Subject: A picking robot for our customers' warehouses

Hello,

We run picking and repair services in other firms' warehouses, and we build our own equipment for it. We need a wheeled humanoid robot: an upper body with arms, hands and a head with cameras, on a wheeled base. It will take small goods and light totes from shelves made for people, on shifts that we can't staff. We would build 50 a year.

It must drive through doorways 800 mm wide and 2.0 m high, turn on the spot in a 1.0 m aisle, and move sideways along a shelf. Floors are dry and indoors, with sills up to 8 mm. It should reach 1.3 m/s and stop from full speed within 1.5 m. Our van's tail lift takes 140 kg.

Each hand carries 3 kg. The arm must reach 500 mm from shoulder to tool face, and the shoulders must rise and sink by at least 350 mm. The tool face is ISO 9409-1-31.5-4-M5, because our grippers fit it.

It should run for 2 hours at a mean 600 W, on 48 V. It parks at our floor chargers, which touch two level strips, 104 x 18 mm, centred 160 and 191 mm above the floor.

People work beside it. We want a stop button on the body and another carried by the supervisor, a way to free a trapped person even with a flat battery, and no moving gap that closes on a finger to less than 25 mm (ISO 13854).

We are a small machining and sheet-metal workshop. There is no money for injection moulds, and our plastics printer has a small chamber. One technician must be able to change the battery and switchgear with the robot on its wheels. This is a premium machine, but please use bought units wherever they exist.

Regards,
Field Equipment, workshop manager

The designer's answer:

**Getting down the aisle**

The aisle sets the base. To turn on the spot in 1.0 m, no corner may lie more than 500 mm from the middle. To stay upright with the arms out, the wheels should stand as far apart as that allows. I settle on a base of 848 x 560 mm with a wheelbase of 520 and a track of 470. Its furthest corner lies at √(195² + 406²) = 450 mm, so it turns in 0.90 m.

Sideways travel rules out two driven wheels with castors, since that base would have to turn before each move along a shelf. Mecanum wheels move sideways, but they put the load on small rollers, which suit sills badly. I use four hub motors on 250 mm tyres, each steered 90° both ways about an upright axis through the tyre's middle. Turning a standing tyre takes about 0.8 x 287 N x 86 mm / 4 = 5 N m, and the steering servo gives 12.

At 690°/s the wheels run at 1.5 m/s. I plan for 117 kg: 111 kg of robot and 6 kg of goods. The controller keeps the centre of mass within 150 mm of the middle. If I take its height as 0.67 m, a wheel then lifts at 9.81 x 110 / 670 = 1.6 m/s² driving forwards, but at only 9.81 x 85 / 670 = 1.2 sideways. So the robot drives with its arms drawn in and its centre of mass within 75 mm sideways, which raises that to 9.81 x 160 / 670 = 2.3. Braking is therefore held to 1 m/s², which stops the robot in 1.5² / 2 = 1.1 m. The four 4 N m parking brakes give 4 x 4 / 0.125 = 128 N, or 1.1 m/s², so a power failure shouldn't tip it either. Both ways this must be tested.

An 8 mm sill acts on a lever of √(125² − 117²) = 44 mm. An evenly loaded wheel needs 287 N x 0.044 = 13 N m to climb it, against 8 rated and 20 peak. With the mass fully forward it needs 20, and the other axle must help to push. Each wheel hangs on a milled wishbone below and two steel swing arms above, with a coil-over damper and 11 mm of upward travel.

**Rising and sinking**

A telescopic mast with 350 mm of stroke and 150 of overlap is 500 long when closed, and it only moves up and down. As the arms reach out, the body's mass has to move back over the wheels, and a mast would need another axis for that. A folding column does both. Its links are 440 and 260 mm, with pitch joints at foot, knee and hip and a yawing waist above. Upright, the hip stands at 430 + 440 + 260 = 1130 mm. With the lower link 75° back and the knee at 115° it is at 743, so the shoulders travel 387 mm.

The column carries about 52 kg with goods, or 510 N. The foot's 178 N m therefore holds that mass 350 mm off its axis. I estimate 120 N m in working poses. A low pick with both hands full asks about 202 of the knee and 123 of the hip. That is over their ratings of 178 and 87 but under the gears' mean-load limits of 281 and 140, so such picks must be short. Lying back with level arms would ask 300 to 400 of the foot, under its peak of 484.

The lower side plates are 12 mm 7075 and the upper ones 8 mm. Both are laser-cut and then milled. The drives sit on the left and plain ball bearings on the right.

**Eighteen joints in five sizes**

Six axes place a hand, and a seventh lets the elbow keep clear of a shelf. With the column that makes 18 joints. Planetary gears would be cheaper, but 5 arc minutes of play at the shoulder is 1 mm at a hand 692 mm away. I buy strain-wave gears, frameless motors, brakes and ring-shaped drives, and turn one pattern of housing, end cap and hollow shaft in five sizes, 44 to 114 mm across.

The arm is checked level, with 3 kg at 692 mm. The goods ask 20 N m of the shoulder and the arm itself about 17, against 52 rated. The wrist needs 29 N x 0.19 m = 5.6 N m plus about 1 for the hand, against 8. That 8 relies on the wrist mostly holding still; with the motor running on at 2000 rpm its gear bears only 5. No disc brake is thin enough for this size, so a sprung pin drops between the teeth of a small star wheel.

The arm brackets are milled from 7075. The upper arm's 26 x 11 mm neck, bent the weak way, sees 107,000 / (26 x 11² / 6) = 204 MPa at the shoulder's peak, slightly more with its cable groove, and the alloy yields at 503. The root of the elbow's bracket is worse off: I estimate 310 MPa there at the arm twist's peak. For good the alloy bears about 160, against 105 and 140 at the rated torques, so the life under peaks is still to be calculated.

Each finger has a bought 80 N electric cylinder on a 7 mm lever, which gives 0.56 N m at the knuckle and, I estimate, 5.7 N at the tip. That holds small goods. It doesn't pinch 3 kg, which has to be hooked. Pressed between two palms with a friction of 0.5, a 4 kg tote slips below 39 N on each palm, which already asks 39 x 0.19 = 7.4 N m of the wrist. With a twofold reserve a tote may weigh about 2 kg.

**Covers without injection moulds**

At 50 a year the big covers (deck, column and torso) are vacuum-formed in 3 mm ABS and trimmed on the mill. The column's sides have 3.5° of draft and the torso's 3°. The deck's front has 4°, which makes room for the lidar. Smaller covers are printed in PA12. The band under the deck is parted into twelve pieces for the small printer, and these are bonded to the deck cover. The fenders are still about 290 mm long, so the chamber's size must be asked. The frame is a 4 mm steel floor with 4 mm end walls, 2 mm side walls and square posts, welded and coated.

**Power and cables**

A 48 V, 30 Ah iron-phosphate battery holds 1440 Wh, or 2.4 h at 600 W. The column's supply climbs through the joints' 16 mm bores, and each arm's cable runs from drive to drive, so turning a joint twists the harness inside a tube. Each hub motor's lead rises through the hollow steering shaft for the same reason. The wrist's swing, the thumb and the neck have slack in their leads instead.

A button between the shoulder blades and a radio handset both work a safety relay. It has the axes ramped down, and after 1.5 s cuts all 40 drives. A selector and a hold-to-run button on the deck then open the brakes of one column joint or one arm at a time, from the 24 V rail or from a plug-in supply. That supply isn't in the model yet, and must be kept with the robot. A helper must hold the limb or the torso. The column carries 52 kg, so its brakes open only in pulses of 0.1 s, one a second. A free fall of that length is 9.81 x 0.1² / 2 = 0.05 m, but the brake's own delay adds to it, and the pulse must be tested. Upwards it gives little: helpers who lift with 100 N more than the weight gain at most 100 / 52 x 0.1² / 2 = 0.01 m a pulse, less the gears' friction. Freeing someone beneath the torso must therefore be calculated with that friction, and tested too.

The fingers' cylinders lock themselves, so an arm's release also feeds its hand, which opens one finger after another. At 80 N and 10 mm/s a finger takes 0.8 W, or about 0.13 A at 24 V if a quarter of the power arrives. With the brakes' 1.5 A that stays under the 2 A fuse.

**Putting it together**

Joints are built on the bench. The frame is welded and takes its switchgear, deck plate, battery and wheel corners, then column, base covers, chest, head and arms, and the torso's shells last. The chest frame is first screwed together bare and its dowel holes reamed through both pieces, so its plates stay a set. For service the battery is unscrewed from below, unplugged behind the right door and slides out at the left, once both doors are off. Most of the switchgear drops out on two trays: 60 mm contactors on a 4 mm plate pass under a base with 109 mm of clearance. The deck cover slides up the upright column. Its 260 mm window can't pass the 346 mm torso, so it is propped there and doesn't come off.

**Against the email**

- Doorway: met. The base is 560 wide and the robot 1.79 m tall when upright, driving straight with the arms down. With the wheels turned sideways the tyres stand out to 720 or more.
- Turning and sideways travel: met, 0.90 m.
- Speed: met, 1.5 m/s. Stopping: 1.1 m on paper, to be tested with the stop circuit's delay. If the motion computer hangs, the wheels can drive on for 1.5 x 1.5 = 2.3 m first, a miss: their drivers need their own stop input.
- Sills: to be tested. With the mass forward the front springs have already used about 6 of their 11 mm, and a robot of 126 kg plus goods needs 22 N m a wheel, over the peak. The controller must centre the mass before a sill.
- Mass: 111 kg estimated. Adding up the pieces comes nearer 126, mostly in the base. Both are under 140, and it must be weighed.
- Payload: met by the arms if the wrists mostly hold still, and by the column if low picks stay short (both duties have to be worked out); missed for a fingertip pinch, and for more than about 2 kg pressed between the palms.
- Reach: met, 232 + 270 + 54 = 556 mm. Shoulder travel: met, 387 mm.
- Tool face: met, four M5 on 31.5 mm with a 40 mm spigot.
- Two hours: met on paper at 2.4 when new, to be tested. Below 1200 / 1440 = 83% of its capacity the battery misses it and must be changed.
- Charger: the strips are at the right height, but lie 15 mm behind the deck's edge. How far the charger's contacts reach must be asked. To be tried on a dock.
- Stops and release: provided for column, arms and hands, to be tested; the release is missed at the wheels. Their brakes stay shut, and a helper has to push the robot off against their 128 N.
- Finger gaps: missed in places. The elbow's flats meet at 135° without a guard. The knee keeps 25 mm up to 115° but only about 3 at 125°, so the controller stops it at 115°. With its brake released it can still be pushed further. At the lidar the gap is met: the column's nose swings 124 mm from the foot's axis, and the lidar's nearest edge lies √(149² + 14²) = 150 mm from it, which leaves 26 if the formed shell strays by no more than 1. Standing 12 mm further back, it would leave only 14. Under the column it is missed: at 75° back the shell's edge stands 430 − 117 − 295 = 18 mm above the deck plate, and must be cut back by 7.
- Service on its wheels: met for the battery, contactors and wheel drivers. The safety relay lies under the deck cover, and whether one person can raise and prop that is to be tested.
- Bought units: missed at the joints. Complete hollow joint modules are sold, and their fit has to be compared before release.
- Cost: not costed.

One more weak spot: the cover's edge stands 13 mm ahead of the bumper, so it meets a flat wall first. The bumper has to come forward by more than that.

**Still to do**

None of this is in the model below yet, and all four hold up its release:

1. A fixed stop holds the knee at 115°, also with its brake released. Fingers can't reach the 5 mm between the right-hand plates, but there it would sit about 34 mm from the axis, and the knee's peak would press on it with 484 / 0.034 = 14,000 N. Its shape, its fixing and the load on the ball bearing beside it have to be worked out.
2. Another stops the elbow where 25 mm remain; its angle has to be worked out, and costs reach near the chest.
3. The release also opens the wheels' brakes. That takes wheel drivers with a release input, a seventh way on the selector, and a core from the deck to both drivers, whose path has to be worked out.
4. Ask the workshop manager whether the firm's own grippers may take goods that can't be hooked.

design.py (build123d, millimetres) builds the pieces and their assembly, and ends with product, the parts list, where each made piece names the folder of its shop programs. Part 1 of 6:

FILE: design.py
"""Wheeled humanoid: four steered hub motors, a folding column, two seven-axis arms with five-finger hands, and a head. It faces -y; its left is +x."""
import math
from contextlib import contextmanager
from dataclasses import dataclass
from functools import cache

from build123d import *


LEFT, RIGHT = 1, -1
SIDES = {LEFT: "left", RIGHT: "right"}
PLAY = 0.04  # on the diameter, at pilots and bonded seats
TIGHT, FIRM = 0.02, 0.01  # on the diameter, at press fits and at bearing seats
BOND = 0.1  # glue line of the covers
SEAM, PANEL_GAP = 0.3, 0.5  # off the rim of a half shell, and round a panel that comes off
LEAD_IN, BORE_LEAD, BRACKET_T = 0.4, 0.6, 2
DRILL_POINT = 0.3  # of the diameter, for 118 degrees
CLEARANCE = {2: 2.4, 2.5: 2.9, 3: 3.4, 4: 4.5, 5: 5.5, 6: 6.6, 8: 9, 10: 11}  # ISO 273
PITCH = {2: 0.4, 2.5: 0.45, 3: 0.5, 4: 0.7, 5: 0.8, 6: 1, 8: 1.25, 10: 1.5}
CAP_HEAD = {2: 3.8, 2.5: 4.5, 3: 5.5, 4: 7, 5: 8.5, 6: 10, 8: 13, 10: 16}  # ISO 4762
BUTTON_HEAD = {2.5: (4.7, 1.4), 3: (5.7, 1.65), 4: (7.6, 2.2), 5: (9.5, 2.75)}  # ISO 7380
SCREW_LENGTHS = (4, 5, 6, 8, 10, 12, 14, 16, 18, 20, 22, 25, 28, 30, 35, 40, 45, 50, 55, 60)
BEARINGS = {"6700": (10, 15, 4, 11.8), "6802": (15, 24, 5, 17.9), "6805": (25, 37, 7, 28.8),
            "6005": (25, 47, 12, 32), "32005": (25, 47, 15, 34)}  # bore, outside, width, inner ring; the ball bearings are sealed (2RS)
WRIST_BUSH, PIVOT_BUSH, BUSH_FLANGE = (6, 8, 4), (10, 12, 12), (18, 1)  # ISO 3547 wrapped bushes: bore, outside, length
WRIST_SEAT, WRIST_PIN = WRIST_BUSH[1] + FIRM, WRIST_BUSH[0] - TIGHT  # H7 and f7
PIVOT_SEAT, PIVOT_EYE = PIVOT_BUSH[1] + TIGHT, PIVOT_BUSH[0] - TIGHT - FIRM  # for h8 pins, which run with 0.01 to 0.1 of play and are pressed in with retaining compound

# Wheels and suspension. A corner's origin is on the floor under its wheel, +y toward the middle of the base.
TRACK, WHEELBASE, TYRE_D, TYRE_W, RIM_D = 470, 520, 250, 86, 172
TREAD_BLOCKS, SPOKES, DISC_D, DISC_PCD, DISC_X = 30, 6, 163, 56, 30
STEERED = {"front left": -5, "front right": 5, "rear left": 16, "rear right": -16}
AXLE_X, AXLE_PCD, AXLE_PILOT, FORK_T, FORK_TOP = -50, 38, 20, 14, 272
KINGPIN_PCD, CARRIER_Z, CARRIER_W, UPPER_BEARING_Z = 46, (284, 342), 62, 320
STEER_SERVO_D, STEER_SERVO_H, STEER_SCREW, DRIVE_D, DRIVE_FLATS = 60, 56, 25, 18, 15
KINGPIN_BORE, KINGPIN_SEAL, HUB_WAY, HUB_WAY_Z, HUB_LEAD_X = 11, (32, 47, 7), 9, 263.5, -84
PIVOT_D, PIVOT_Y, PIVOT_Z, DAMPER_Z = 10, (55, 160), (346, 392), 453
LUG_W, LUG_SLOT, SWING_T, SWING_GAP, WISHBONE_W, DROOP, BUMP = 38, 16, 5, 0.1, 60, -3, 6

# Frame
FLOOR_Z, FLOOR_T, WALL_T, PLATE_Z = 115, 4, 2, (283, 295)
SPINE_X, SPINE_Y, BAY_X, BAY_Y, POST = 98, 371, 260, 105, 16  # outside of the walls
POSTS = ((BAY_X - POST / 2, BAY_Y - WALL_T - POST / 2), (SPINE_X - WALL_T - POST / 2, 130), (SPINE_X - WALL_T - POST / 2, 350))
END_T, BATTERY = 4, (420, 168, 145)
BATTERY_SCREW, TOWER_SCREWS, TOWER_FOOT, WING_HOLE = (170, 60), ((0, 168), (0, 198)), 14, (180, 94)
WELL_X, WELL_Y, WELL_NECK, LINER_T = 130, (-351, 285), (108, -112), 2
LINER_SCREW, DECK_SCREW, WELL_END_SCREW, LIDAR_SCREW, LIDAR_Z = (142, 70), (143, 230), (100, 299), (16, -331), 444
TRAY_X, TRAY_Y, TRAY_SCREWS = 76, (88, 346), ((88, 160), (88, 240), (88, 320))  # the floor's openings
FLOOR_WINDOW = (12, 150, 60)  # two lighten the floor under the battery, which closes them
# Switchgear and computers: size, and places on the front or rear tray, the floor or the deck plate
DRIVER_Y, CONTACTOR_X, FUSE_X, FUSE_Y, FUSE = {"front": -270, "rear": 290}, 32, (-224, -248), 27, (22, 28, 30)
STEER_FUSE, STEER_FUSE_X = (18, 28, 30), 65
UNITS = {"Wheel driver": ((110, 80, 40), [(end, 0, y) for end, y in DRIVER_Y.items()]), "Converter": ((110, 56, 40), [("front", 0, -160)]),
         "Contactor": ((40, 40, 60), [("rear", -CONTACTOR_X, 192), ("rear", CONTACTOR_X, 192)]), "Precharger": ((48, 36, 30), [("rear", CONTACTOR_X, 124)]),
         "Main fuse": (FUSE, [("floor", FUSE_X[0], FUSE_Y)]), "Column fuse": (FUSE, [("floor", FUSE_X[0], -FUSE_Y)]),
         "Branch fuse": (FUSE, [("floor", FUSE_X[1], FUSE_Y), ("floor", FUSE_X[1], -FUSE_Y)]),
         "Steering fuse": (STEER_FUSE, [(end, side * STEER_FUSE_X, y) for end, y in DRIVER_Y.items() for side in SIDES]),
         "Motion computer": ((56, 120, 56), [("deck", 180, 0)]), "Inertial unit": ((30, 24, 16), [("deck", 236, 0)]),
         "Safety relay": ((40, 70, 80), [("deck", -236, 0)]), "Stop receiver": ((48, 30, 30), [("deck", -180, -48)])}
STOP_BOARD, STOP_BOARD_AT, STOP_BOARD_SCREW, BOARD_POST = (56, 84), (-180, 30), (23, 37), 6
RELEASE_PLUGS = {"Release selector": (-5, 6), "Release button": (22, -4), "Release socket": (22, 25)}  # on the stop board

# Base covers
DECK_Z, BELT_Z, ARCH_Z, FORMED_T, PRINTED_T, CREASE_R = 485, 398, 333, 3, 3, 10
BELT = ((83, 424), (195, 406), (280, 290))  # a quarter of the outline at the crease
FASCIA_X, FASCIA_Z, SILL_Y = 164, 288, 124
SKIRT_T, SKIRT_RIB = 4, 8
BUMPER_X, BUMPER_Y, BUMPER_Z, NOSE_Y, NOSE_Z = 160, 411, (218, 287), 404, 128
BUMPER_SCREWS, NOSE_SCREWS = ((66, 232), (66, 270)), ((66, 145), (66, 200))
SONAR_X, SONAR_Z, SONAR_D, BUMPER_CAMERA_Z = 134, (233, 259), 16, 261
CONTACT_Z, CONTACT, BLOCK_SCREW_X = (160, 191), (104, 18), 62
CONTACT_T, CONTACT_SUNK, CONTACT_TAP, BLOCK_FLOOR, CONTACT_SCREW_X = 10, 8, 8.2, 4, 45
TERMINAL_X, LUG, LUG_WASHER = 33, (18, 0.8), (4.3, 9, 1.2)
DOOR_X, DOOR_Y, DOOR_Z, PLAQUE_Z, RETURN_SCREW = 272, 121, (113, 331), (166, 231), (237, 266)
LIDAR_Y, LIDAR_D = -385, 44
POWER_SWITCH, SWITCH_DEPTH, WALL_BUSH, DECK_BUSH, RISER_BUSH = (-100, 246), 20, 20, 23, 12
RELEASE = {"Release selector": (-200, 10), "Release button": (-200, 50), "Release socket": (-200, 90)}  # the brake release, on the deck beside the column
DEPTH_CAMERA = (90, 25, 25)

# Column. Angles lean back from upright; each link has its origin on its lower axis.
FOOT, LOWER_LINK, UPPER_LINK, LOWER_LEAN, UPPER_LEAN = (-212, 430), 440, 260, 42, -26
KNEE = (LOWER_LINK * math.sin(math.radians(LOWER_LEAN)), LOWER_LINK * math.cos(math.radians(LOWER_LEAN)))
INNER_X, INNER_T, OUTER_X, OUTER_T, UPPER_EDGE = 50, 8, 63, 12, 41  # inside faces, thickness and edge of the side plates
COLUMN_X, COLUMN_SLOPE, COLUMN_DRAFT = 104, 44, 3.5
COLUMN_OUTLINE = ((-113, 52.6), (-111, -16), (-90, -68), (-50, -108), (22, -108), (268, 35), (334, 242), (370, 360), (283, 435))
COLUMN_BEVEL = ((-72, 59), (305, 399))  # where the front bevel meets the side
FORK_Z, INSET_X, INSET_RUN, STRAP_X, STRAP_RUN = 283, 47, (35, 287), 72, -3  # runs are measured up the slope
INSET_ROLL, INSET_FOLD, INSET_LIP, KNEE_RANGE = 60, 125, 16, (-15, 115)
LOWER_SPACERS, UPPER_SPACERS = ((42, 110), (105, 54), (123, 199), (185, 143)), ((-30, 95), (30, 95), (-30, 175), (30, 175))
SHELL_POSTS, SHELL_PEG, UPPER_COVER_SCREWS = ((58, 14), (-22, 46)), (210, 293), ((54, 120), (54, 200))
UPPER_COVER = (61.5, 61, 225)  # half width, half depth, length above the knee
CLEVIS_SCREWS, CLEVIS_FOOT, TRUNNION_PCD, TRUNNION_PILOT = ((17, 82), (37, 82)), 10, 42, 28.5
PELVIS_Z, PELVIS_Y, PELVIS_SCREWS, LOWER_SPACER_D = (56, 66), 37, (-22, 0, 22), 18

# Torso. The chest's origin lies between the shoulders.
CHEST, SHOULDER_X, TORSO_TILT = (0, 16, 1272), 232, 12
HIP = (FOOT[0] + KNEE[0] + UPPER_LINK * math.sin(math.radians(UPPER_LEAN)), FOOT[1] + KNEE[1] + UPPER_LINK * math.cos(math.radians(UPPER_LEAN)))
WAIST_Y = HIP[0] - CHEST[1]
# Rows of a skin: height, half width, front, back, fullness. The torso's rows lean back with its parting.
TORSO_ROWS = ((-450, 66, -63, 50, 3), (-400, 82, -83, 66, 3), (-345, 96, -98, 80, 3), (-283, 107, -111, 90, 3), (-215, 119, -121, 98, 2.9),
              (-180, 131, -126, 103, 2.8), (-145, 155, -129, 108, 2.6), (-90, 168, -127, 110, 2.5), (-20, 173, -110, 100, 2.5),
              (25, 172, -88, 84, 2.5), (50, 163, -66, 66, 2.4), (63, 118, -52, 54, 2.2), (74, 58, -36, 38, 2), (77, 16, -12, 12, 2))
TORSO_HEM = ((-200, -408), (-128, -412, 30), (-66, -360, 150), (-14, -294, 150), (28, -243, 40), (160, -228))
PANEL = ((47, -15, 16), (52, -230, 900), (48, -460))
PANEL_SEAM, CHEST_CAMERA_Z, SHOULDER_RING_D = -143, -94, 96
SEAT_X, RIB_X, RIB_T, CAGE_Y, BULKHEAD_T, NECK_PLATE_Z = 160, 52, 8, 38, 4, (32, 38)
CAGE_SCREWS, SHELL_RIBS = ((56, -40), (56, 8), (155, -9), (155, 9)), {"low": (85, -56), "high": (32, 19)}
SEAT_PINS, SEAT_PIN, RIB_PIN_Z, RIB_PIN = ((155, -18), (155, 18)), (4, 14), -16, (5, 14)
POWER_BOARD, POWER_BOARD_Z, POWER_BOARD_SCREW, VISION_COMPUTER = (100, 56), -18, (45, 23), (96, 44, 84)
POWER_PLUGS = {"48 V in": (0, -18), "left arm": (42, 0), "right arm": (-42, 0), "control in": (6, 22), "neck": (30, 22), "stop button": (-35, 22),
               "vision computer": (-24, 21), "computer's bus": (-2, 11)}
STOP_D, STOP_Y, STOP_Z, STOP_WINDOW, STOP_SCREW_X, STOP_BUSH = 22, 82, -18, 46, 39, 7  # the stop button between the shoulder blades, 1254 above the floor

# Neck and head. Their origin is on the nodding axis.
NECK, NECK_R, NECK_FOOT, SHELL_T = (0, 20, 1405), 50, -82, 2
HEAD_ROWS = ((-26, 7, -70, -56, 2), (-19, 27, -91, -33, 2), (10, 52, -110, 10, 2), (35, 63, -123, 40, 2), (71, 73, -134, 54, 2), (105, 79, -139, 63, 2.1),
             (140, 82, -139, 70, 2.1), (175, 78, -131, 66, 2.1), (205, 65, -114, 50, 2), (230, 43, -87, 20, 2), (242, 20, -58, -10, 2), (245, 5, -40, -28, 2))
FACE = ((56.5, 141.5), (25, 46))  # where the oval's four arcs meet
EAR = ((-44, 58, 2), (-86, 118, 90), (-86, 202, 54), (42, 202, 58), (42, 104, 38), (-26, 102, 30))
HEAD_WEB_SCREWS, HEAD_BACK_SCREWS, NECK_COVER_SCREWS = ((-8, 190), (10, 190)), ((0, 128), (0, 162)), ((-7, -61), (7, -61))
EAR_POSTS = ((-50, 114), (21, 145))
HEAD_SEAM, HEAD_CAMERA_Z, HEAD_PLATE_T = -22, 166, 6
LENS_D, LENSES = 9, ((10, 30), (30, 23))  # the four eyes in the brow: each pair's place, and its reach from the head plate
EAR_DISH, EAR_DISH_R = (73, -28, 153), 130  # the deepest point of the hollow in each ear
NECK_SERVO_D, NECK_SERVO_H, NECK_HORN_D, NECK_HORN_PCD, NECK_CASE_PCD = 40, 30, 24, 16, 31

# Arms. Links hang along -z from the shoulder, the elbow and the wrist.
UPPER_ARM, FOREARM, TWIST_Z, FOREARM_TWIST_Z = 232, 270, -58, -118
ARM_POSE = {LEFT: (12, 20, 0, 11, 66, 22), RIGHT: (12, 23, 0, 14, 80, 9)}  # pitch, roll, twist, elbow, forearm twist, wrist pitch
ROLL_Y, ELBOW_Y, LEG_T = -42, -30, 6  # output faces and the brackets on them
SHOULDER_R, SHOULDER_CAP_R, ELBOW_R, ELBOW_CAP_R = 42, 45, 37.5, 35
SHOULDER_FLANGE_X, SHOULDER_FLANGE_Z, SHOULDER_ROOT_R, YOKE_Z, YOKE_X, YOKE_T = (-58.5, -48), 23, 4, -49, 24, 9
UPPER_ARM_ROWS = ((-218, 26, -45, 30, 2.6), (-195, 29, -45.5, 32, 2.6), (-168, 34, -46, 35, 2.4), (-135, 36.5, -44, 36.5, 2.2), (-95, 36, -39, 36, 2), (-59.5, 35, -35.5, 35, 2))
ELBOW_ROWS = ((-116.5, 33, -33, 33, 2), (-104, 37, -37, 37, 2), (-85, 39, -39, 40, 2.2), (-50, 36, -37, 43, 2.5), (-12, 30, -35, 47, 2.5))
FOREARM_ROWS = ((-22, 38, -40, 33, 4), (0, 39, -43.5, 35, 4), (40, 39, -44, 35, 4), (80, 39, -44, 35, 4), (115, 36, -39, 35, 2.6), (152.5, 33, -33.5, 33, 2))
UPPER_SCOOP, ELBOW_SCOOP, OUTER_SCOOP = 20.6, 23.6, 33  # flats that let the elbow close to 135 degrees, and the small one above its outer side
SWING_Z, CRANK, FORK_Y, WRIST_T, WRIST_SEAM = 64, 22, 25, 4, 38
TOOL_Z, TOOL_FACE = (-50, -42), -54
TOOL_PCD, TOOL_SPIGOT, TOOL_PILOT, TOOL_PIN = 31.5, 40, 20, 5  # ISO 9409-1-31.5-4-M5
SENSOR_D, SENSOR_H, SENSOR_PCD, CUFF_D, CUFF_BORE, CUFF_H = 58, 18, 26, 44, 38, 36
SENSOR_FLOOR, SENSOR_SPIGOT, SENSOR_PIN = 7, 14, (17.5, 0)
CHEEK_X, CHEEK_R, CHEEK_SCREWS, CHEEK_SINK = (29.5, 34), 17, (-8, 0, 8), 1.5
HOOD_R, HOOD_Y, HOOD_T, HOOD_SCREWS = 39, (-24.6, 16), 1.5, ((27, -6), (27, 6))

# Hands. The origin is on the knuckle line; the palm faces -y.
KNUCKLES, FINGER_PITCH, FINGER_W, FINGER_SLOT = (0, 4, -240), 17.5, 16, 9
FINGER, THUMB, TIP_BEND, CURL, CURL_RANGE, THUMB_RANGE = 42, 26, 25, 20, 73, 57
LEVER, ANCHOR, TIP_ANCHOR, THRUST = 7, (-4.5, 3.2), (5.1, 3.2), (80, 100)  # a cylinder's rated and peak N
CYLINDER_Z, CYLINDER_SCREWS, RAIL_Y, PALM_Y = (17, 53), (22, 48), (-3, 1), (-7, -3)
THUMB_AXIS, THUMB_TILT, THUMB_REACH = (13, -17, 100), 50, 66
THUMB_HUB, THUMB_JOURNAL, THUMB_HORN, THUMB_SEAT = 38, (10, 6), (6, 3, 3), -7
PALM_ROWS = ((13, 38, -15, 17, 8), (72, 38, -15, 18, 8), (100, 34, -28, 18, 10), (124, 29, -28, 19, 10), (131.5, 24, -28, 20, 20))  # the last figure is the corner radius
PALM_SCREWS, BACK_SCREWS, PALM_SEAM = ((-17.5, 35), (17.5, 35)), ((-24, 62), (24, 62)), -5


# ---------------------------------------------------------------- Sketches and features

ADD, CUT, KEEP = Mode.ADD, Mode.SUBTRACT, Mode.INTERSECT
FAR = 600
tapped = []
X, Y, Z = Vector(1, 0, 0), Vector(0, 1, 0), Vector(0, 0, 1)


def circle_of(pcd, count, start=0):
    return [polar(pcd / 2, start + 360 * k / count) for k in range(count)]


def polar(radius, angle):
    return radius * math.cos(math.radians(angle)), radius * math.sin(math.radians(angle))


def both(*points):
    return [(s * u, v) for u, v in points for s in (1, -1)]


def four(*points):
    return [(s * u, t * v) for u, v in points for s in (1, -1) for t in (1, -1)]


def mirrored(*half):
    """The corners of an outline that is symmetric about its upright axis."""
    return [*half, *((-c[0], *c[1:]) for c in half[::-1] if c[0])]


def disc(d, *centres):
    with BuildSketch() as s:
        with Locations(*(centres or [(0, 0)])):
            Circle(d / 2)
    return s.sketch


def poly(*corners):
    """An outline through corners (u, v) or (u, v, radius)."""
    area = sum(a[0] * b[1] - a[1] * b[0] for a, b in zip(corners, corners[1:] + corners[:1]))
    with BuildSketch() as s:
        Polygon(*[c[:2] for c in corners[::1 if area > 0 else -1]], align=None)
        for u, v, radius in (c for c in corners if c[2:] and c[2]):
            fillet(s.vertices().sort_by_distance((u, v, 0))[0], radius)
    return s.sketch


def rect(u0, u1, v0, v1, radius=0):
    return poly((u0, v0, radius), (u1, v0, radius), (u1, v1, radius), (u0, v1, radius))


def lobe(a, b):
    """Two circles (u, v, radius) and their common tangents."""
    heading = math.degrees(math.atan2(b[1] - a[1], b[0] - a[0]))
    spread = math.degrees(math.acos((a[2] - b[2]) / math.dist(a[:2], b[:2])))
    rim = lambda c, angle: Vector(c[:2]) + Vector(polar(c[2], heading + angle))
    with BuildSketch() as s:
        with BuildLine():
            ThreePointArc(rim(a, spread), rim(a, 180), rim(a, -spread))
            Line(rim(a, -spread), rim(b, -spread))
            ThreePointArc(rim(b, -spread), rim(b, 0), rim(b, spread))
            Line(rim(b, spread), rim(a, spread))
        make_face()
    return s.sketch


def blended(radius, *outlines):
    """Overlapping outlines as one, rounded where they cross."""
    own = [Vector(v) for outline in outlines for v in outline.vertices()]
    with BuildSketch() as s:
        for outline in outlines:
            add(outline)
        fillet([v for v in s.vertices() if all((Vector(v) - p).length > 1e-4 for p in own)], radius)
    return s.sketch


def widened(outline, by):
    with BuildSketch() as s:
        add(outline)
        offset(amount=by)
    return s.sketch


def pad(along, a, b, *outlines, mode=ADD):
    """Extrudes outlines from a to b along "x" (drawn in y, z), "y" (in x, z), "z", or the z of a location."""
    if isinstance(along, str):
        plane, way = {"x": (Plane.YZ.offset(min(a, b)), X), "y": (Plane.XZ.offset(-min(a, b)), Y), "z": (Plane.XY.offset(min(a, b)), Z)}[along]
    else:
        plane, way = Plane(along).offset(min(a, b)), Plane(along).z_dir
    with BuildSketch(plane) as s:
        for outline in outlines:
            add(outline)
    extrude(s.sketch, amount=abs(b - a), dir=way, mode=mode)


def pocket(along, a, b, *outlines):
    pad(along, a, b, *outlines, mode=CUT)


def drill(along, a, b, d, *centres):
    pocket(along, a, b, disc(d, *centres))


def tap(along, face, way, d, *centres, depth=0):
    """Threads from a face, three diameters deep unless stated. They are noted, for the lists of bought units."""
    depth = depth or 3 * d
    drill(along, face, face + way * depth, d, *centres)
    for mouth in on(along, face, way, *centres):
        tapped.append({"male": False, "d": d, "pitch": PITCH[d], "from": list(mouth.position), "to": list((mouth * Pos(0, 0, depth)).position)})


def ream(along, face, way, d, depth, *centres):
    """Blind holes for dowels, which end in the drill's point."""
    for mouth in on(along, face, way, *centres):
        turn((0, 0), (d, 0), (d, depth), (0, depth + DRILL_POINT * d), at=mouth, mode=CUT)


def screw_holes(along, head, far, d, centres, sink=0):
    drill(along, head, far, CLEARANCE[d], *centres)
    if sink:
        drill(along, head, head + math.copysign(sink, far - head), CAP_HEAD[d] + 0.6, *centres)


def turn(*corners, at=Location(), mode=ADD):
    """Revolves corners (diameter, z) about the z of a location; a third figure chamfers the corner, a negative one rounds it."""
    points, profile = [Vector(c[0] / 2, c[1]) for c in corners], []
    for k, (corner, p) in enumerate(zip(corners, points)):
        size = corner[2] if corner[2:] else 0
        if size > 0:
            profile += [tuple(p + (q - p).normalized() * size)[:2] for q in (points[k - 1], points[(k + 1) % len(points)])]
        else:
            profile.append((p.X, p.Y, -size))
    with BuildSketch(Plane(at * Plane.XZ.location)) as s:
        add(poly(*profile))
    revolve(s.sketch, Axis(at.position, Plane(at).z_dir), mode=mode)


def lead_in(d, *mouths):
    """Chamfers bores of this diameter, at locations whose z points out of them."""
    for mouth in mouths:
        turn((0, 0), (d + 2 * BORE_LEAD, 0), (d - 1, -BORE_LEAD - 0.5), (0, -BORE_LEAD - 0.5), at=mouth, mode=CUT)


def facing(way, origin=(0, 0, 0), across=None):
    """A location whose z points this way."""
    return Plane(origin, x_dir=across or (Y if abs(way.X) > 0.9 else X), z_dir=way).location


def on(along, level, way, *centres):
    """Locations on a face, their z pointing this way along the axis."""
    spot = {"x": lambda u, v: (level, u, v), "y": lambda u, v: (u, level, v), "z": lambda u, v: (u, v, level)}[along]
    return [facing({"x": X, "y": Y, "z": Z}[along] * way, spot(u, v)) for u, v in centres]


def strip(path, t):
    """The section of a bent sheet: its middle line is the path, and every inside radius one thickness."""
    points, sides = [Vector(p) for p in path], {1: [], -1: []}
    ways = [(b - a).normalized() for a, b in zip(points, points[1:])]
    for p, a, b in zip(points, ways[:1] + ways, ways + ways[-1:]):
        bend = a.cross(b).Z
        for side, corners in sides.items():
            q = p + Z.cross(a + b) * (side * t / 2 / (1 + a.dot(b)))
            corners.append((q.X, q.Y, 0 if abs(bend) < 1e-9 else t if bend * side > 0 else 2 * t))
    return poly(*sides[1], *sides[-1][::-1])


def make_ring(bore, outside, height):
    with BuildPart() as p:
        pad("z", 0, height, disc(outside))
        drill("z", 0, height, bore)
    return p.part


# ---------------------------------------------------------------- Skins

def even(rows, count):
    """Rows at even steps, on curves that pass through the given ones and never overshoot them."""
    steps = [math.hypot(b[0] - a[0], max(abs(v - u) for u, v in zip(a[1:4], b[1:4]))) for a, b in zip(rows, rows[1:])]
    rates = [[(v - u) / h for u, v in zip(a, b)] for a, b, h in zip(rows, rows[1:], steps)]
    slopes = [rates[0], *([2 * p * q / (p + q) if p * q > 0 else 0 for p, q in zip(a, b)] for a, b in zip(rates, rates[1:])), rates[-1]]
    for i in range(count):
        s, k = i * sum(steps) / (count - 1), 0
        while k < len(steps) - 1 and s > steps[k]:
            s, k = s - steps[k], k + 1
        t, h = s / steps[k], steps[k]
        yield [(1 + 2 * t) * (1 - t) ** 2 * a + t * (1 - t) ** 2 * h * p + t * t * (3 - 2 * t) * b + t * t * (t - 1) * h * q
               for a, b, p, q in zip(rows[k], rows[k + 1], slopes[k], slopes[k + 1])]


@cache
def lofted(rows, wall=0, count=9, around=24, draft=0):
    """A smooth body along z through rows, widest at y = 0 if every row reaches so far back, else at each row's middle; with a wall, the room inside it."""
    centred = any(back < 0 for _, _, _, back, _ in rows)
    grid = []
    for z, half, front, back, n in even(rows, count):
        mid = (front + back) / 2 if centred else 0
        ring = [(c, s, (abs(c) ** n + abs(s) ** n) ** (-1 / n)) for c, s in circle_of(2, around, 90 - 900 / around)]
        ring = [(c * r, (back - mid if s > 0 else mid - front) * s * r) for c, s, r in ring]
        grid.append([Vector(u * (half - abs(y) * math.tan(math.radians(draft))), mid + y, z) for u, y in ring])
    wires = []
    for i, ring in enumerate(grid):
        below, above = grid[max(i - 1, 0)], grid[min(i + 1, count - 1)]
        points = [p - (ring[(k + 1) % around] - ring[k - 1]).cross(above[k] - below[k]).normalized() * wall for k, p in enumerate(ring)]
        if i in (0, count - 1):
            z = sum(p.Z for p in points) / around
            if abs(z - ring[0].Z) < 0.8 * wall:  # the room runs out past an open end
                z = ring[0].Z + (0.5 if i else -0.5)
            points = [Vector(p.X, p.Y, z) for p in points]
        wires.append(Wire([Edge.make_spline(points, periodic=True, parameters=list(range(around + 1)))]))
    return Solid.make_loft(wires)


def faceted(facets, inside, wall):
    """A convex body with rounded creases, symmetric about x = 0. Each facet is given by three points."""
    core = Solid.make_box(2 * FAR, 2 * FAR, 2 * FAR, Plane(Vector(inside) - Vector(FAR, FAR, FAR)))
    for facet in facets:
        for side in (1, -1):
            a, b, c = (Vector(side * x, y, z) for x, y, z in facet)
            out = (b - a).cross(c - a).normalized()
            out *= math.copysign(1, out.dot(a - Vector(inside)))
            if side > 0 or abs(out.X) > 1e-6:
                core = core.split(Plane(a - out * CREASE_R, z_dir=out), Keep.BOTTOM)
    return core.offset_3d(None, CREASE_R - wall, kind=Kind.ARC)


@cache
def deck_skin(wall=0):
    """The deck with its square shoulders over the front steering drives, and the hood before them."""
    (nose_x, nose_y), (corner_x, corner_y), (side_x, side_y) = BELT
    level = lambda z: ((0, 0, z), (1, 0, z), (0, 1, z))
    nose, corner, shoulder = (nose_x, -nose_y, BELT_Z), (corner_x, -corner_y, BELT_Z), (side_x, -side_y, BELT_Z)
    tail, heel, hip = (nose_x, nose_y, BELT_Z), (corner_x, corner_y, BELT_Z), (side_x, side_y, BELT_Z)
    brow = (49, -418, DECK_Z)
    shared = [level(DECK_Z), level(BELT_Z - 30)]
    deck = [(shoulder, hip, (272, 0, DECK_Z)), (shoulder, corner, (272, -284, DECK_Z)), ((0, -322, BELT_Z), (1, -322, BELT_Z), (0, -308, DECK_Z)),
            (hip, heel, (250, 190, DECK_Z)), (heel, tail, (60, 352, DECK_Z)), (tail, (0, nose_y, BELT_Z), (0, 352, DECK_Z)),
            ((272, -240, DECK_Z), (278, side_y, 420), (238, 200, DECK_Z))]
    hood = [(nose, (0, -nose_y, BELT_Z), brow), (nose, corner, brow), (corner, (side_x - 8, -side_y, BELT_Z), (150, -320, DECK_Z)),
            ((0, -200, 0), (1, -200, 0), (0, -200, 1)), ((262, 0, BELT_Z), (262, 1, BELT_Z), (200, 0, DECK_Z))]
    with BuildPart() as p:
        add(faceted(shared + deck, (0, 0, 440), wall))
        add(faceted(shared + hood, (0, -300, 440), wall))
    return p.part


@cache
def skirt_skin(wall=0):
    """The band under the deck's crease. It tucks in at the sides; at the ends it has a waist and a lip."""
    with BuildPart() as p:
        for z, side, end in ((282, 10, 21), (306, 8, 12), (336, 5, 26), (374, 2, 12), (BELT_Z - BOND, 0, 0)):
            quarter = [(x - (side + wall) * share, y - end * (1 - share ** 2) - wall * (1 - 0.7 * share ** 2)) for (x, y), share in zip(BELT, (0, 0.5, 1))]
            with BuildSketch(Plane.XY.offset(z)):
                add(poly(*mirrored(*((x, -y) for x, y in quarter), *quarter[::-1])))
        loft(ruled=True)
    return p.part


@cache
def column_skin(wall=0):
    draft, facets = COLUMN_X * math.tan(math.radians(COLUMN_DRAFT)), []
    for a, b in zip(COLUMN_OUTLINE, COLUMN_OUTLINE[1:] + COLUMN_OUTLINE[:1]):
        inward = Z.cross(Vector(b) - Vector(a)).normalized() * draft
        facets.append(((0, *a), (0, *b), (COLUMN_X, a[0] + inward.X, a[1] + inward.Y)))
    low, high = ((COLUMN_X, *p) for p in COLUMN_BEVEL)
    facets += [(low, high, (COLUMN_X, 0, 0)), (low, high, (82, -96, 62))]
    return faceted(facets, (0, 100, 100), wall)


def torso_skin(wall=0):
    return lofted(TORSO_ROWS, wall, 40, 40, 3)


def head_skin(wall=0):
    return lofted(HEAD_ROWS, wall, 22, 20)


# ---------------------------------------------------------------- Standard parts

def make_screw(standard, d, length):
    tip = [(d, -length, 0.12 * d), (0, -length)]
    with BuildPart() as p:
        if standard == "ISO4762":
            top = d
            turn((0, top), (CAP_HEAD[d], top), (CAP_HEAD[d], 0), (d, 0), *tip)
        elif standard == "ISO7380":
            head, top = BUTTON_HEAD[d]
            turn((0, top), (0.8 * d, top), (0.91 * head, 0.4 * top), (head, 0), (d, 0), *tip)
        elif standard == "ISO10642":
            top = 0
            turn((0, top), (2.24 * d, top), (d, -0.62 * d), *tip)
        else:
            top = 0.83 * d
            turn((0, top), (1.25 * d, top), (1.9 * d, top / 2), (1.9 * d, 0), (d, 0), (d, 0.8 * d - length), (0.2 * d, -length), (0, -length))
        pocket("z", top - 0.45 * d, top, poly(*circle_of(0.75 * d, 6)))
    return p.part


def make_dowel(d, length):
    with BuildPart() as p:
        turn((0, 0), (d, 0, d / 10), (d, length, d / 10), (0, length))
    return p.part


def make_bearing_inner(name):
    bore, _, width, ring = BEARINGS[name]
    with BuildPart() as p:
        turn((bore, 0), (ring, 0), (ring, 0.3 * width), (ring - 1, width / 2), (ring, 0.7 * width), (ring, width), (bore, width))
    return p.part


def make_bearing_outer(name):
    _, outside, width, ring = BEARINGS[name]
    face = max(outside - 3, ring + 1)
    with BuildPart() as p:
        turn((outside, 0), (outside, width), (face, width), (ring + 0.1, width - 0.3), (ring + 0.1, 0.7 * width), (ring - 0.9, width / 2),
             (ring + 0.1, 0.3 * width), (ring + 0.1, 0.3), (face, 0))
    return p.part


def make_flanged_bush(bore, outside, length):
    flange, t = BUSH_FLANGE
    with BuildPart() as p:
        turn((bore, 0), (outside, 0, 0.3), (outside, length - t), (flange, length - t), (flange, length), (bore, length, 0.5))
    return p.part


def make_clinch_nut():
    with BuildPart() as p:
        turn((4, -0.9), (5.4, -0.9), (5.4, 0), (7.9, 0), (7.9, 2), (4, 2))
    return p.part


# ---------------------------------------------------------------- Joints: the output face is z = 0 and the motor lies below it

@dataclass(frozen=True)
class Frame:
    size: int
    gear: tuple  # outside, bolt circle, screw, screws, ratio
    output: tuple  # flange, bolt circle, screw, dowel
    lengths: tuple  # mounting plate, output's nose, crossed rollers, spline, bearing plate, stator with its windings, brake, room for the drive
    bearing: str
    stator: float
    tube: tuple  # outside, wall, length of its bush
    cables: tuple  # the harness, its thickest strand, and the leads of motor and brake
    watts: int
    grams: tuple  # gear unit, motor, brake, drive

    def __post_init__(self):
        names = "gear_d pcd screw count ratio flange out_pcd out_screw dowel plate nose ring spline keeper stack brake room shaft seat width land cable strand phases coil"
        self.__dict__.update(zip(names.split(), self.gear + self.output + self.lengths + BEARINGS[self.bearing] + self.cables))
        z, lead_way, socket, port = 0, self.phases + self.coil + 1, math.ceil(BEND * self.strand) + 1, min(self.cable + 3, self.room - 2)
        for name, length in (("ring", self.nose), ("spline", self.ring), ("wall", self.spline), ("face", self.keeper), ("motor", self.width + BEARING_LIP),
                             ("brake", self.stack), ("cap", self.brake), ("room", CAP_WALL), ("board", CODE_ROOM), ("end", self.room)):
            z -= length
            self.__dict__["z_" + name] = z
        self.__dict__.update(
            d=self.gear_d + 4, pilot=self.flange + 4, cup=round(0.72 * self.gear_d), hub=min(self.shaft + 2.4, self.land - 0.2), gap_d=round(0.66 * self.stator),
            shoulder=max(self.seat - 3, self.land + 1), nest=self.seat + 3, z_rear=self.z_room + 1 + SPRING_ROOM, z_bush=self.z_board + 4.3,
            lead_way=lead_way, lead_r=(self.stator - lead_way) / 2 - 1, port=port, z_port=self.z_end + port / 2 + 0.8,
            z_front=self.z_motor + BEARING_LIP, pin_brake=self.size == 11, z_pin=self.z_cap + self.brake / 2, eye=self.tube[0] + 3,
            socket=(socket, socket + self.cable + 1), way=2 * int(self.out_pcd / 2 - CAP_HEAD[self.out_screw] / 2 - 2) + 0.5,
            # The screws of size 17 straddle the elbow's beam. Size 20 has twelve on a circle of sixteen, clear of the shoulder seat's threads and dowels
            front=[p for k, p in enumerate(circle_of(self.pcd, 16)) if k % 8 not in (1, 7)] if self.size == 20 else circle_of(self.pcd, self.count, 30 * (self.size == 17)),
            rear=four(polar(self.pcd / 2 + 1, 26)) if self.size == 11 else circle_of(self.pcd + 2, self.count, 180 / self.count),  # a driver passes the elbow's cup
            out=circle_of(self.out_pcd, self.count), clock=polar(self.out_pcd / 2, 180 / self.count), pins=circle_of(self.pcd + 2, 2, 360 / self.count),
            board=circle_of(self.stator - 6, 2, 90), brake_screws=circle_of(self.stator - 6, 2))


LIP, SPIGOT, RECESS, LID_T, BOARD_T, FIN, FLAT, REAR_WAY = 2.5, 2, 1, 2, 1.6, 1.6, 0.7, 11.5
CAP_WALL, SPRING_ROOM, COLLAR, BRAKE_GAP, READ_GAP, TUBE_END, TUBE_GROUND, LEAD_ANGLE = 3.5, 1, 1.5, 0.5, 0.5, 0.8, 0.05, 45
BEARING_LIP, CODE_ROOM, WAVE_GAP, GUIDE_FLANGE, BEND = 1, 2.5, 0.8, 0.5, 3.1  # a cable bends at BEND diameters' radius
STAR_D, STAR_ROOT, STAR_HUB, STAR_NEST, STAR_TEETH, STAR_TOOTH, SLIP_RING = 28, 23, 16, 2.5, 6, 3, (0.5, 3)  # the pin brake's wheel; its ring's height and width
SOLENOID, SOLENOID_NOSE, SOLENOID_PIN = (13, 13), (5, 6), 2.5  # diameters and lengths
# The column's harness, 10 across: two cores of 6 mm2 and the control cable, each with its diameter and its place in and across the plane of a bend
TRUNK_D, TRUNK = 10, ((3.8, 1.95, 2.2, "red rubber"), (3.8, -1.95, 2.2, "black rubber"), (5.5, 0, -2.1, "black rubber"))
ARM_CABLE, WRIST_CABLE = 4, 2.7
# Size 11 is rated by its limit for the mean load, 8.9 N m, since a wrist mostly holds; running on at 2000 rpm it bears 5
F11 = Frame(11, (40, 35, 2.5, 4, 100), (24, 17, 2.5, 2), (4, 5.5, 6, 7, 0.5, 14, 4, 7.5), "6700", 30, (6, 0.5, 4), (WRIST_CABLE, WRIST_CABLE, 1.7, 0.8), 50, (95, 62, 14, 8))
F17 = Frame(17, (60, 54, 3, 6, 100), (42, 32, 4, 3), (6, 7.5, 9, 14.5, 1, 14, 7, 9), "6802", 48, (10, 1, 8), (ARM_CABLE, ARM_CABLE, 3, 1.5), 150, (400, 170, 65, 18))
F20 = Frame(20, (70, 62, 3, 6, 100), (50, 39, 4, 5), (7, 8.5, 10, 17.5, 1, 17, 8, 10), "6802", 56, (10, 1, 8), (ARM_CABLE, ARM_CABLE, 4, 1.5), 250, (620, 275, 105, 24))
F25 = Frame(25, (85, 75, 4, 8, 160), (60, 48, 5, 5), (INNER_T, 14, 14, 24, 1.5, 22, 10, 14.5), "6805", 68, (18, 1, 10), (TRUNK_D, TRUNK[2][0], 5, 1.5), 400, (1300, 455, 180, 45))
F32 = Frame(32, (110, 100, 5, 8, 160), (82, 66, 6, 5), (INNER_T, 14, 14, 24, 1.5, 22, 10, 14.5), "6805", 90, (18, 1, 10), (TRUNK_D, TRUNK[2][0], 6, 1.5), 750, (2500, 890, 370, 70))
FRAMES = {f.size: f for f in (F11, F17, F20, F25, F32)}


def make_output_flange(f):
    """The crossed-roller bearing's inner ring. The cable tube stops on a shoulder in its bore."""
    middle, (tube, wall, _) = (f.z_ring + f.z_spline) / 2, f.tube
    with BuildPart() as p:
        turn((tube - 2 * wall, 0, LEAD_IN), (f.flange, 0, 0.3), (f.flange, middle + 2), (f.flange + 4, middle), (f.flange, middle - 2),
             (f.flange, f.z_spline), (tube, f.z_spline, LEAD_IN), (tube, -1), (tube - 2 * wall, -1))
        tap("z", 0, -1, f.out_screw, *f.out)
        drill("z", 0, -2 * f.dowel, f.dowel - FIRM, f.clock)
    return p.part


def make_output_bearing(f):
    """Its outer ring, with the rollers and the lip seal."""
    middle, bore = (f.z_ring + f.z_spline) / 2, f.flange + 0.1
    with BuildPart() as p:
        turn((bore, f.z_ring + SPIGOT), (f.pilot - PLAY, f.z_ring + SPIGOT, LEAD_IN), (f.pilot - PLAY, f.z_ring), (f.gear_d, f.z_ring, 0.2), (f.gear_d, f.z_spline),
             (max(f.cup, f.flange) + 1, f.z_spline), (bore, f.z_spline + 0.5), (bore, middle - 2), (bore + 4, middle), (bore, middle + 2))
        screw_holes("z", f.z_ring, f.z_spline, f.screw, f.front)
    return p.part


def make_circular_spline(f):
    teeth = f.z_wall + 0.45 * f.spline
    with BuildPart() as p:
        turn((f.cup + 1.6, f.z_spline), (f.gear_d - PLAY, f.z_spline), (f.gear_d - PLAY, f.z_wall, 0.5), (f.cup + 0.1, f.z_wall), (f.cup + 0.1, teeth), (f.cup + 1.6, teeth))
        screw_holes("z", f.z_spline, f.z_wall, f.screw, f.front)
    return p.part


def make_flexspline(f):
    bore, boss = f.tube[0] + 1, min(f.flange, f.cup) - 6
    with BuildPart() as p:
        turn((bore, f.z_spline), (boss, f.z_spline), (boss, f.z_spline - 0.8), (f.cup, f.z_spline - 0.8), (f.cup, f.z_wall + 0.5),
             (f.cup - 1.2, f.z_wall + 0.5), (f.cup - 1.2, f.z_spline - 1.5), (bore, f.z_spline - 1.5))
    return p.part


def flatted(d, flat):
    with BuildSketch() as s:
        Circle(d / 2)
        add(rect(-d, d, d / 2 - flat, d), mode=CUT)
    return s.sketch


def make_wave_generator(f):
    """Its hub bears on the front bearing's inner ring, which so takes its thrust toward the motor."""
    with BuildPart() as p:
        pad("z", 0, f.spline / 2, disc(f.cup - 1.3))
        pad("z", -WAVE_GAP - f.keeper, 0, disc(f.hub))
        pocket("z", 0, f.spline / 2, flatted(f.shaft + PLAY, FLAT))
        drill("z", -WAVE_GAP - f.keeper, 0, f.shaft + PLAY)
    return p.part


def fins(f):
    return [f.z_motor - 2 * FIN * k for k in range(3)]


def make_joint_housing(f):
    """The front bearing goes in from the gear's side, against a lip."""
    top, end = f.z_wall + LIP, f.z_cap - SPIGOT
    grooves = [c for z in fins(f) for c in ((f.d, z), (f.d - 1.6, z), (f.d - 1.6, z - FIN), (f.d, z - FIN))]
    with BuildPart() as p:
        turn((f.gear_d, top, LEAD_IN), (f.d, top, LEAD_IN), *grooves, (f.d, end, LEAD_IN), (f.stator, end, LEAD_IN), (f.stator, f.z_motor),
             (f.shoulder, f.z_motor), (f.shoulder, f.z_front), (f.seat - FIRM, f.z_front), (f.seat - FIRM, f.z_face, LEAD_IN), (f.gear_d, f.z_face))
        tap("z", f.z_face, -1, f.screw, *f.front, depth=3.4 * f.screw)
        tap("z", end, 1, f.screw, *f.rear, depth=3.4 * f.screw)
        if f.pin_brake:
            drill("x", 0, f.d, SOLENOID_NOSE[0], (0, f.z_pin))
    return p.part


def make_bearing_plate(f):
    """The gear's screws clamp it on the housing, where it shuts the front bearing's outer ring in: the rotor is located both ways at any heat.
    The wave generator's thrust, 300 N at the peak torque of size 32, bends it by less than 0.1."""
    with BuildPart() as p:
        add(make_ring(f.shoulder, f.gear_d - 0.6, f.keeper))
        screw_holes("z", 0, f.keeper, f.screw, f.front)
    return p.part


def make_rotor_shaft(f):
    """Its bearing seats are ground to k5; flats drive the wave generator and the brake disc, and a collar stops the magnets.
    The rear end holds the bush that centres the cable tube, and the seal that keeps the gear's grease from the encoders."""
    (tube, _, bush), top, end, seat = f.tube, f.z_wall + WAVE_GAP + f.spline / 2, f.z_board + 1.7, f.shaft + FIRM
    collar, ledge = (f.z_motor - 0.5, f.z_motor - COLLAR), f.z_bush + bush
    with BuildPart() as p:
        turn((tube + 1, top), (seat, top, 0.3), (seat, f.z_front), (f.hub, f.z_front), (f.hub, collar[0]), (f.hub + 2, collar[0]), (f.hub + 2, collar[1]), (f.hub, collar[1]),
             (f.hub, f.z_rear + f.width, 0.2), (seat, f.z_rear + f.width), (seat, end, 0.3),
             (tube + 2 + FIRM, end, 0.3), (tube + 2 + FIRM, ledge), (tube + 1.6, ledge), (tube + 1.6, ledge + 1.4), (tube + 1, ledge + 1.4))
        pocket("x", -f.hub, f.hub, rect(f.shaft / 2 - FLAT, f.hub, top - f.spline / 2, top))
        if not f.pin_brake:
            pocket("x", -f.hub, f.hub, rect(f.hub / 2 - FLAT, f.hub, f.z_rear + f.width, f.z_brake))
    return p.part


def make_stator(f):
    with BuildPart() as p:
        turn((f.gap_d + 0.6, f.z_motor), (f.stator - PLAY, f.z_motor, 0.5), (f.stator - PLAY, f.z_brake), (f.gap_d + 0.6, f.z_brake))
    return p.part


def make_rotor(f):
    return make_ring(f.hub + PLAY, f.gap_d, f.stack - COLLAR - STAR_NEST * f.pin_brake)


def lead_notch(f):
    """The way of the motor's and the brake's leads past the rims of brake and drive."""
    return lobe(*((*polar(r, LEAD_ANGLE), f.lead_way / 2 - 0.5) for r in (f.lead_r, f.stator)))


def make_brake(f):
    """Coil, springs and armature, with the gap in which the disc runs. It centres on the end cap's hub."""
    top = f.brake - BRAKE_GAP
    with BuildPart() as p:
        add(make_ring(f.hub + 2.5, f.stator - 1, top))
        drill("z", 0, f.z_rear + f.width - f.z_cap + 0.1, f.nest + 0.1)
        drill("z", top - 1.9, top - 0.7, f.stator - 2 * f.lead_way - 4)
        pocket("z", 0, top, lead_notch(f))
        screw_holes("z", top, 0, 2, f.brake_screws, 2)
    return p.part


def make_brake_disc(f):
    """It slides on the shaft's flat, and so finds the middle of its gap."""
    top, d = f.brake - BRAKE_GAP, f.stator - 2 * f.lead_way - 4.4
    with BuildPart() as p:
        turn((0, top - 1.8), (d, top - 1.8), (d, top - 0.8), (f.hub + 2, top - 0.8), (f.hub + 2, top + 0.3), (0, top + 0.3))
        pad("z", f.z_rear + f.width - f.z_cap + 0.2, top, disc(f.hub + 2))
        pocket("z", 0, f.brake, flatted(f.hub + PLAY, FLAT))
    return p.part


def star_floor(f):
    """Where the star wheel passes over the end cap's hub, above the cap's face."""
    return f.z_rear + f.width - f.z_cap + 0.3


def make_brake_star(f):
    """No disc brake is thin enough for size 11, so a sprung pin drops between these teeth: the joint then moves 0.5 degrees at most.
    The wheel sits on a tolerance ring, which holds 15 N m at the joint, and slips if the pin drops in at speed."""
    floor, top, hub, seat = star_floor(f), f.brake - 0.3, f.brake + STAR_NEST - 0.2, f.hub + 2 * SLIP_RING[0]
    with BuildSketch() as teeth:
        with PolarLocations(0, STAR_TEETH // 2, 90, 180):
            Rectangle(STAR_D + 2, STAR_TOOTH)
    with BuildPart() as p:
        turn((f.nest + 0.8, 0.4), (STAR_D, 0.4), (STAR_D, top), (STAR_HUB, top), (STAR_HUB, hub), (seat, hub, 0.3), (seat, hub - SLIP_RING[1]),
             (f.hub + 0.2, hub - SLIP_RING[1]), (f.hub + 0.2, floor), (f.nest + 0.8, floor))
        pad("z", 0, hub, blended(1.6, disc(STAR_ROOT), teeth.sketch), mode=KEEP)
    return p.part


def make_brake_solenoid(f):
    """Without current its spring sets the pin 1.7 deep between the star wheel's teeth."""
    (d, length), (thread, nose), tip = SOLENOID, SOLENOID_NOSE, (STAR_D - f.d) / 2 + 0.3
    with BuildPart() as p:
        turn((0, length), (d, length, 1), (d, 0), (thread, 0), (thread, -nose, 0.4), (SOLENOID_PIN, -nose), (SOLENOID_PIN, tip, 0.2), (0, tip))
    return p.part


def make_end_cap(f):
    """Carries the brake, guides the rear bearing on its wave spring, houses the code rings, and is the drive's heat sink."""
    face, hub, slide = f.z_cap - SPIGOT, f.z_rear + f.width, f.seat + TIGHT
    with BuildPart() as p:
        turn((slide, hub, LEAD_IN), (f.nest, hub, LEAD_IN), (f.nest, f.z_cap), (f.stator - PLAY, f.z_cap, LEAD_IN), (f.stator - PLAY, face), (f.d, face, LEAD_IN),
             (f.d, f.z_end, LEAD_IN), (f.stator + 2, f.z_end, LEAD_IN), (f.stator + 2, f.z_board), (f.shaft + 10, f.z_board), (f.shaft + 10, f.z_room),
             (f.shoulder, f.z_room), (f.shoulder, f.z_room + 1), (slide, f.z_room + 1))
        screw_holes("z", f.z_end, face, f.screw, f.rear)
        ream("z", f.z_end, 1, f.dowel - TIGHT, 2 * f.dowel, *f.pins * (f is not F20))  # size 20 only ever takes a lid
        drill("z", f.z_board, f.z_cap, 2, *f.board, *f.brake_screws * (not f.pin_brake))
        drill("z", f.z_board, f.z_cap, f.lead_way, polar(f.lead_r, LEAD_ANGLE))
        drill("x", -f.d, f.d, f.port, (0, f.z_port))
    return p.part


def make_cable_tube(f):
    """Turns with the output, guards the cables and carries the output's code ring. Its outside and its ends are ground."""
    return make_ring(f.tube[0] - 2 * f.tube[1], f.tube[0] - TUBE_GROUND, -1 - f.z_board - TUBE_END)


def make_motor_encoder_ring(f):
    """Its hub stops on the rear bearing's inner ring. The origin lies in the drive's face."""
    hub, back, bore = f.z_rear - f.z_board, CODE_ROOM - 0.3, f.shaft - FIRM
    with BuildPart() as p:
        turn((bore, hub), (f.hub, hub), (f.hub, back), (f.shaft + 9, back), (f.shaft + 9, READ_GAP), (f.shaft + 4, READ_GAP), (f.shaft + 4, 1.7), (bore, 1.7))
    return p.part


def make_output_encoder_ring(f):
    """Its lip stops on the tube's end, and is flared away from the harness."""
    tube, wall, _ = f.tube
    bore = tube - TUBE_GROUND - TIGHT
    with BuildPart() as p:
        turn((tube - 2 * wall + 0.6, READ_GAP), (f.shaft + 3, READ_GAP), (f.shaft + 3, 1.5), (tube + 1.6, 1.5), (tube + 1.6, 4), (bore, 4, 0.3), (bore, TUBE_END), (tube - 2 * wall, TUBE_END))
    return p.part

def make_servo_drive(f):
    """A ring-shaped drive that reads both code rings. The harness passes its hole; on its back are keyed sockets for power and bus in and out,
    and one for motor and brake behind the notch, plugged before the drive is screwed down."""
    back, top, notch = f.z_board - BOARD_T, f.z_end + 0.8, f.lead_r - f.lead_way / 2
    with BuildPart() as p:
        pad("z", back, f.z_board, disc(f.stator + 1))
        pad("z", top, back, *(rect(way * f.socket[0], way * f.socket[1], -f.cable - 1, f.cable + 1) for way in (1, -1)))
        pad(Rot(0, 0, LEAD_ANGLE), top, back, rect(notch - 1, f.stator / 2 - 1, -f.lead_way / 2 - 0.5, f.lead_way / 2 + 0.5))
        pocket("z", f.z_port, f.z_board, disc(f.eye), lead_notch(f))
        screw_holes("z", back, f.z_board, 2, f.board)
    return p.part


def make_drive_grommet(f):
    """Holds the harness in the middle of the drive's hole, clear of the turning tube and code ring: the twist stays in the tube, and bend and plug stand still."""
    back, bore = -BOARD_T - GUIDE_FLANGE, round(1.25 * f.cable, 1)
    with BuildPart() as p:
        turn((bore, 0), (f.eye + 0.2, 0), (f.eye + 0.2, -BOARD_T), (f.eye + 1.6, -BOARD_T), (f.eye + 1.6, back), (bore + 3.5, back))
    return p.part


def make_joint_lid(f):
    with BuildPart() as p:
        add(make_ring(8 + TIGHT, f.d, LID_T))
        screw_holes("z", 0, LID_T, f.screw, f.rear)
    return p.part


def front_seat(f, at):
    """In the plate that a joint is screwed to by its gear."""
    drill(at, f.z_ring, f.z_ring + f.plate, f.pilot)
    screw_holes(at, f.z_ring + f.plate, f.z_ring, f.screw, f.front, f.screw)


def rear_seat(f, at, t, sink=0, bore=REAR_WAY):
    """In the plate that closes a joint's end cap. Two dowels centre it and take the torque."""
    drill(at, f.z_end - t, f.z_end, bore)
    drill(at, f.z_end - t, f.z_end, f.dowel + TIGHT, *f.pins)
    screw_holes(at, f.z_end - t, f.z_end, f.screw, f.rear, sink)


def output_seat(f, at, t, sink=0):
    """In the link on a joint's output: pilot, screws, dowel and cable way."""
    drill(at, -RECESS, 0, f.flange + PLAY)
    drill(at, 0, t - RECESS, f.way)
    drill(at, 0, t - RECESS, f.dowel + TIGHT, f.clock)
    screw_holes(at, t - RECESS, 0, f.out_screw, f.out, sink)


# ---------------------------------------------------------------- Base frame and electrics

FLOOR_TOP, WHEEL_Z = FLOOR_Z + FLOOR_T, TYRE_D / 2
WALL_H, END_Y, EAR_T = PLATE_Z[0] - FLOOR_TOP, SPINE_Y + END_T, 4
ENDS = {"front": Location(), "rear": Rot(0, 0, 180)}
RISER = (0, FOOT[0])  # where the column's cable passes the deck plate
WALL_HOLES = (0, sum(CONTACT_Z) / 2), (0, BUMPER_CAMERA_Z - 5), (0, SONAR_Z[0] - 2)


def cross(spine_x, spine_y, bay_x, bay_y):
    return poly(*mirrored((spine_x, -spine_y, 2), (spine_x, -bay_y, 3), (bay_x, -bay_y, 2), (bay_x, bay_y, 2), (spine_x, bay_y, 3), (spine_x, spine_y, 2)))


def ears(size, x=0, y=0):
    return [(x + u, y + way * (size[1] / 2 + 6)) for way in (1, -1) for u in ((size[0] / 2 - 10, 10 - size[0] / 2) if size[0] > 50 else (0,))]


def units_on(seat):
    return [(name, size, x, y) for name, (size, spots) in UNITS.items() for where, x, y in spots if where == seat]


def unit_screws(seat):
    return [hole for _, size, x, y in units_on(seat) for hole in ears(size, x, y)]


def tray_screws(end):
    return [(x, y) for x, y in four(*TRAY_SCREWS) if y * DRIVER_Y[end] > 0]


def tower_screws():
    return four(*((TRACK / 2, WHEELBASE / 2 - y) for _, y in TOWER_SCREWS))


def make_floor():
    with BuildPart() as p:
        pad("z", 0, FLOOR_T, cross(SPINE_X + 5, SPINE_Y, BAY_X, BAY_Y + 5))
        screw_holes("z", 0, FLOOR_T, 6, four(BATTERY_SCREW))
        pocket("z", 0, FLOOR_T, *(rect(-TRAY_X, TRAY_X, way * TRAY_Y[0], way * TRAY_Y[1], 10) for way in (1, -1)))
        pocket("z", 0, FLOOR_T, *(rect(way * FLOOR_WINDOW[0], way * FLOOR_WINDOW[1], -FLOOR_WINDOW[2], FLOOR_WINDOW[2], 15) for way in (1, -1)))
        drill("z", 0, FLOOR_T, 4, *unit_screws("floor"), *four(*TRAY_SCREWS))
        drill("z", 0, FLOOR_T, 14, *tower_screws())  # for the driver
    return p.part


def make_tray(end):
    """Closes a bay from below, and comes out with its switchgear while the robot stands on its wheels."""
    way = math.copysign(1, DRIVER_Y[end])
    with BuildPart() as p:
        pad("z", 0, FLOOR_T, rect(-TRAY_X - 20, TRAY_X + 20, way * (TRAY_Y[0] - 8), way * (TRAY_Y[1] + 8), 8))
        screw_holes("z", 0, FLOOR_T, 4, tray_screws(end))
        drill("z", 0, FLOOR_T, 4, *unit_screws(end))
    return p.part


WALL_PATH = ((SPINE_X - WALL_T / 2, SPINE_Y), (SPINE_X - WALL_T / 2, BAY_Y - WALL_T / 2), (BAY_X, BAY_Y - WALL_T / 2))
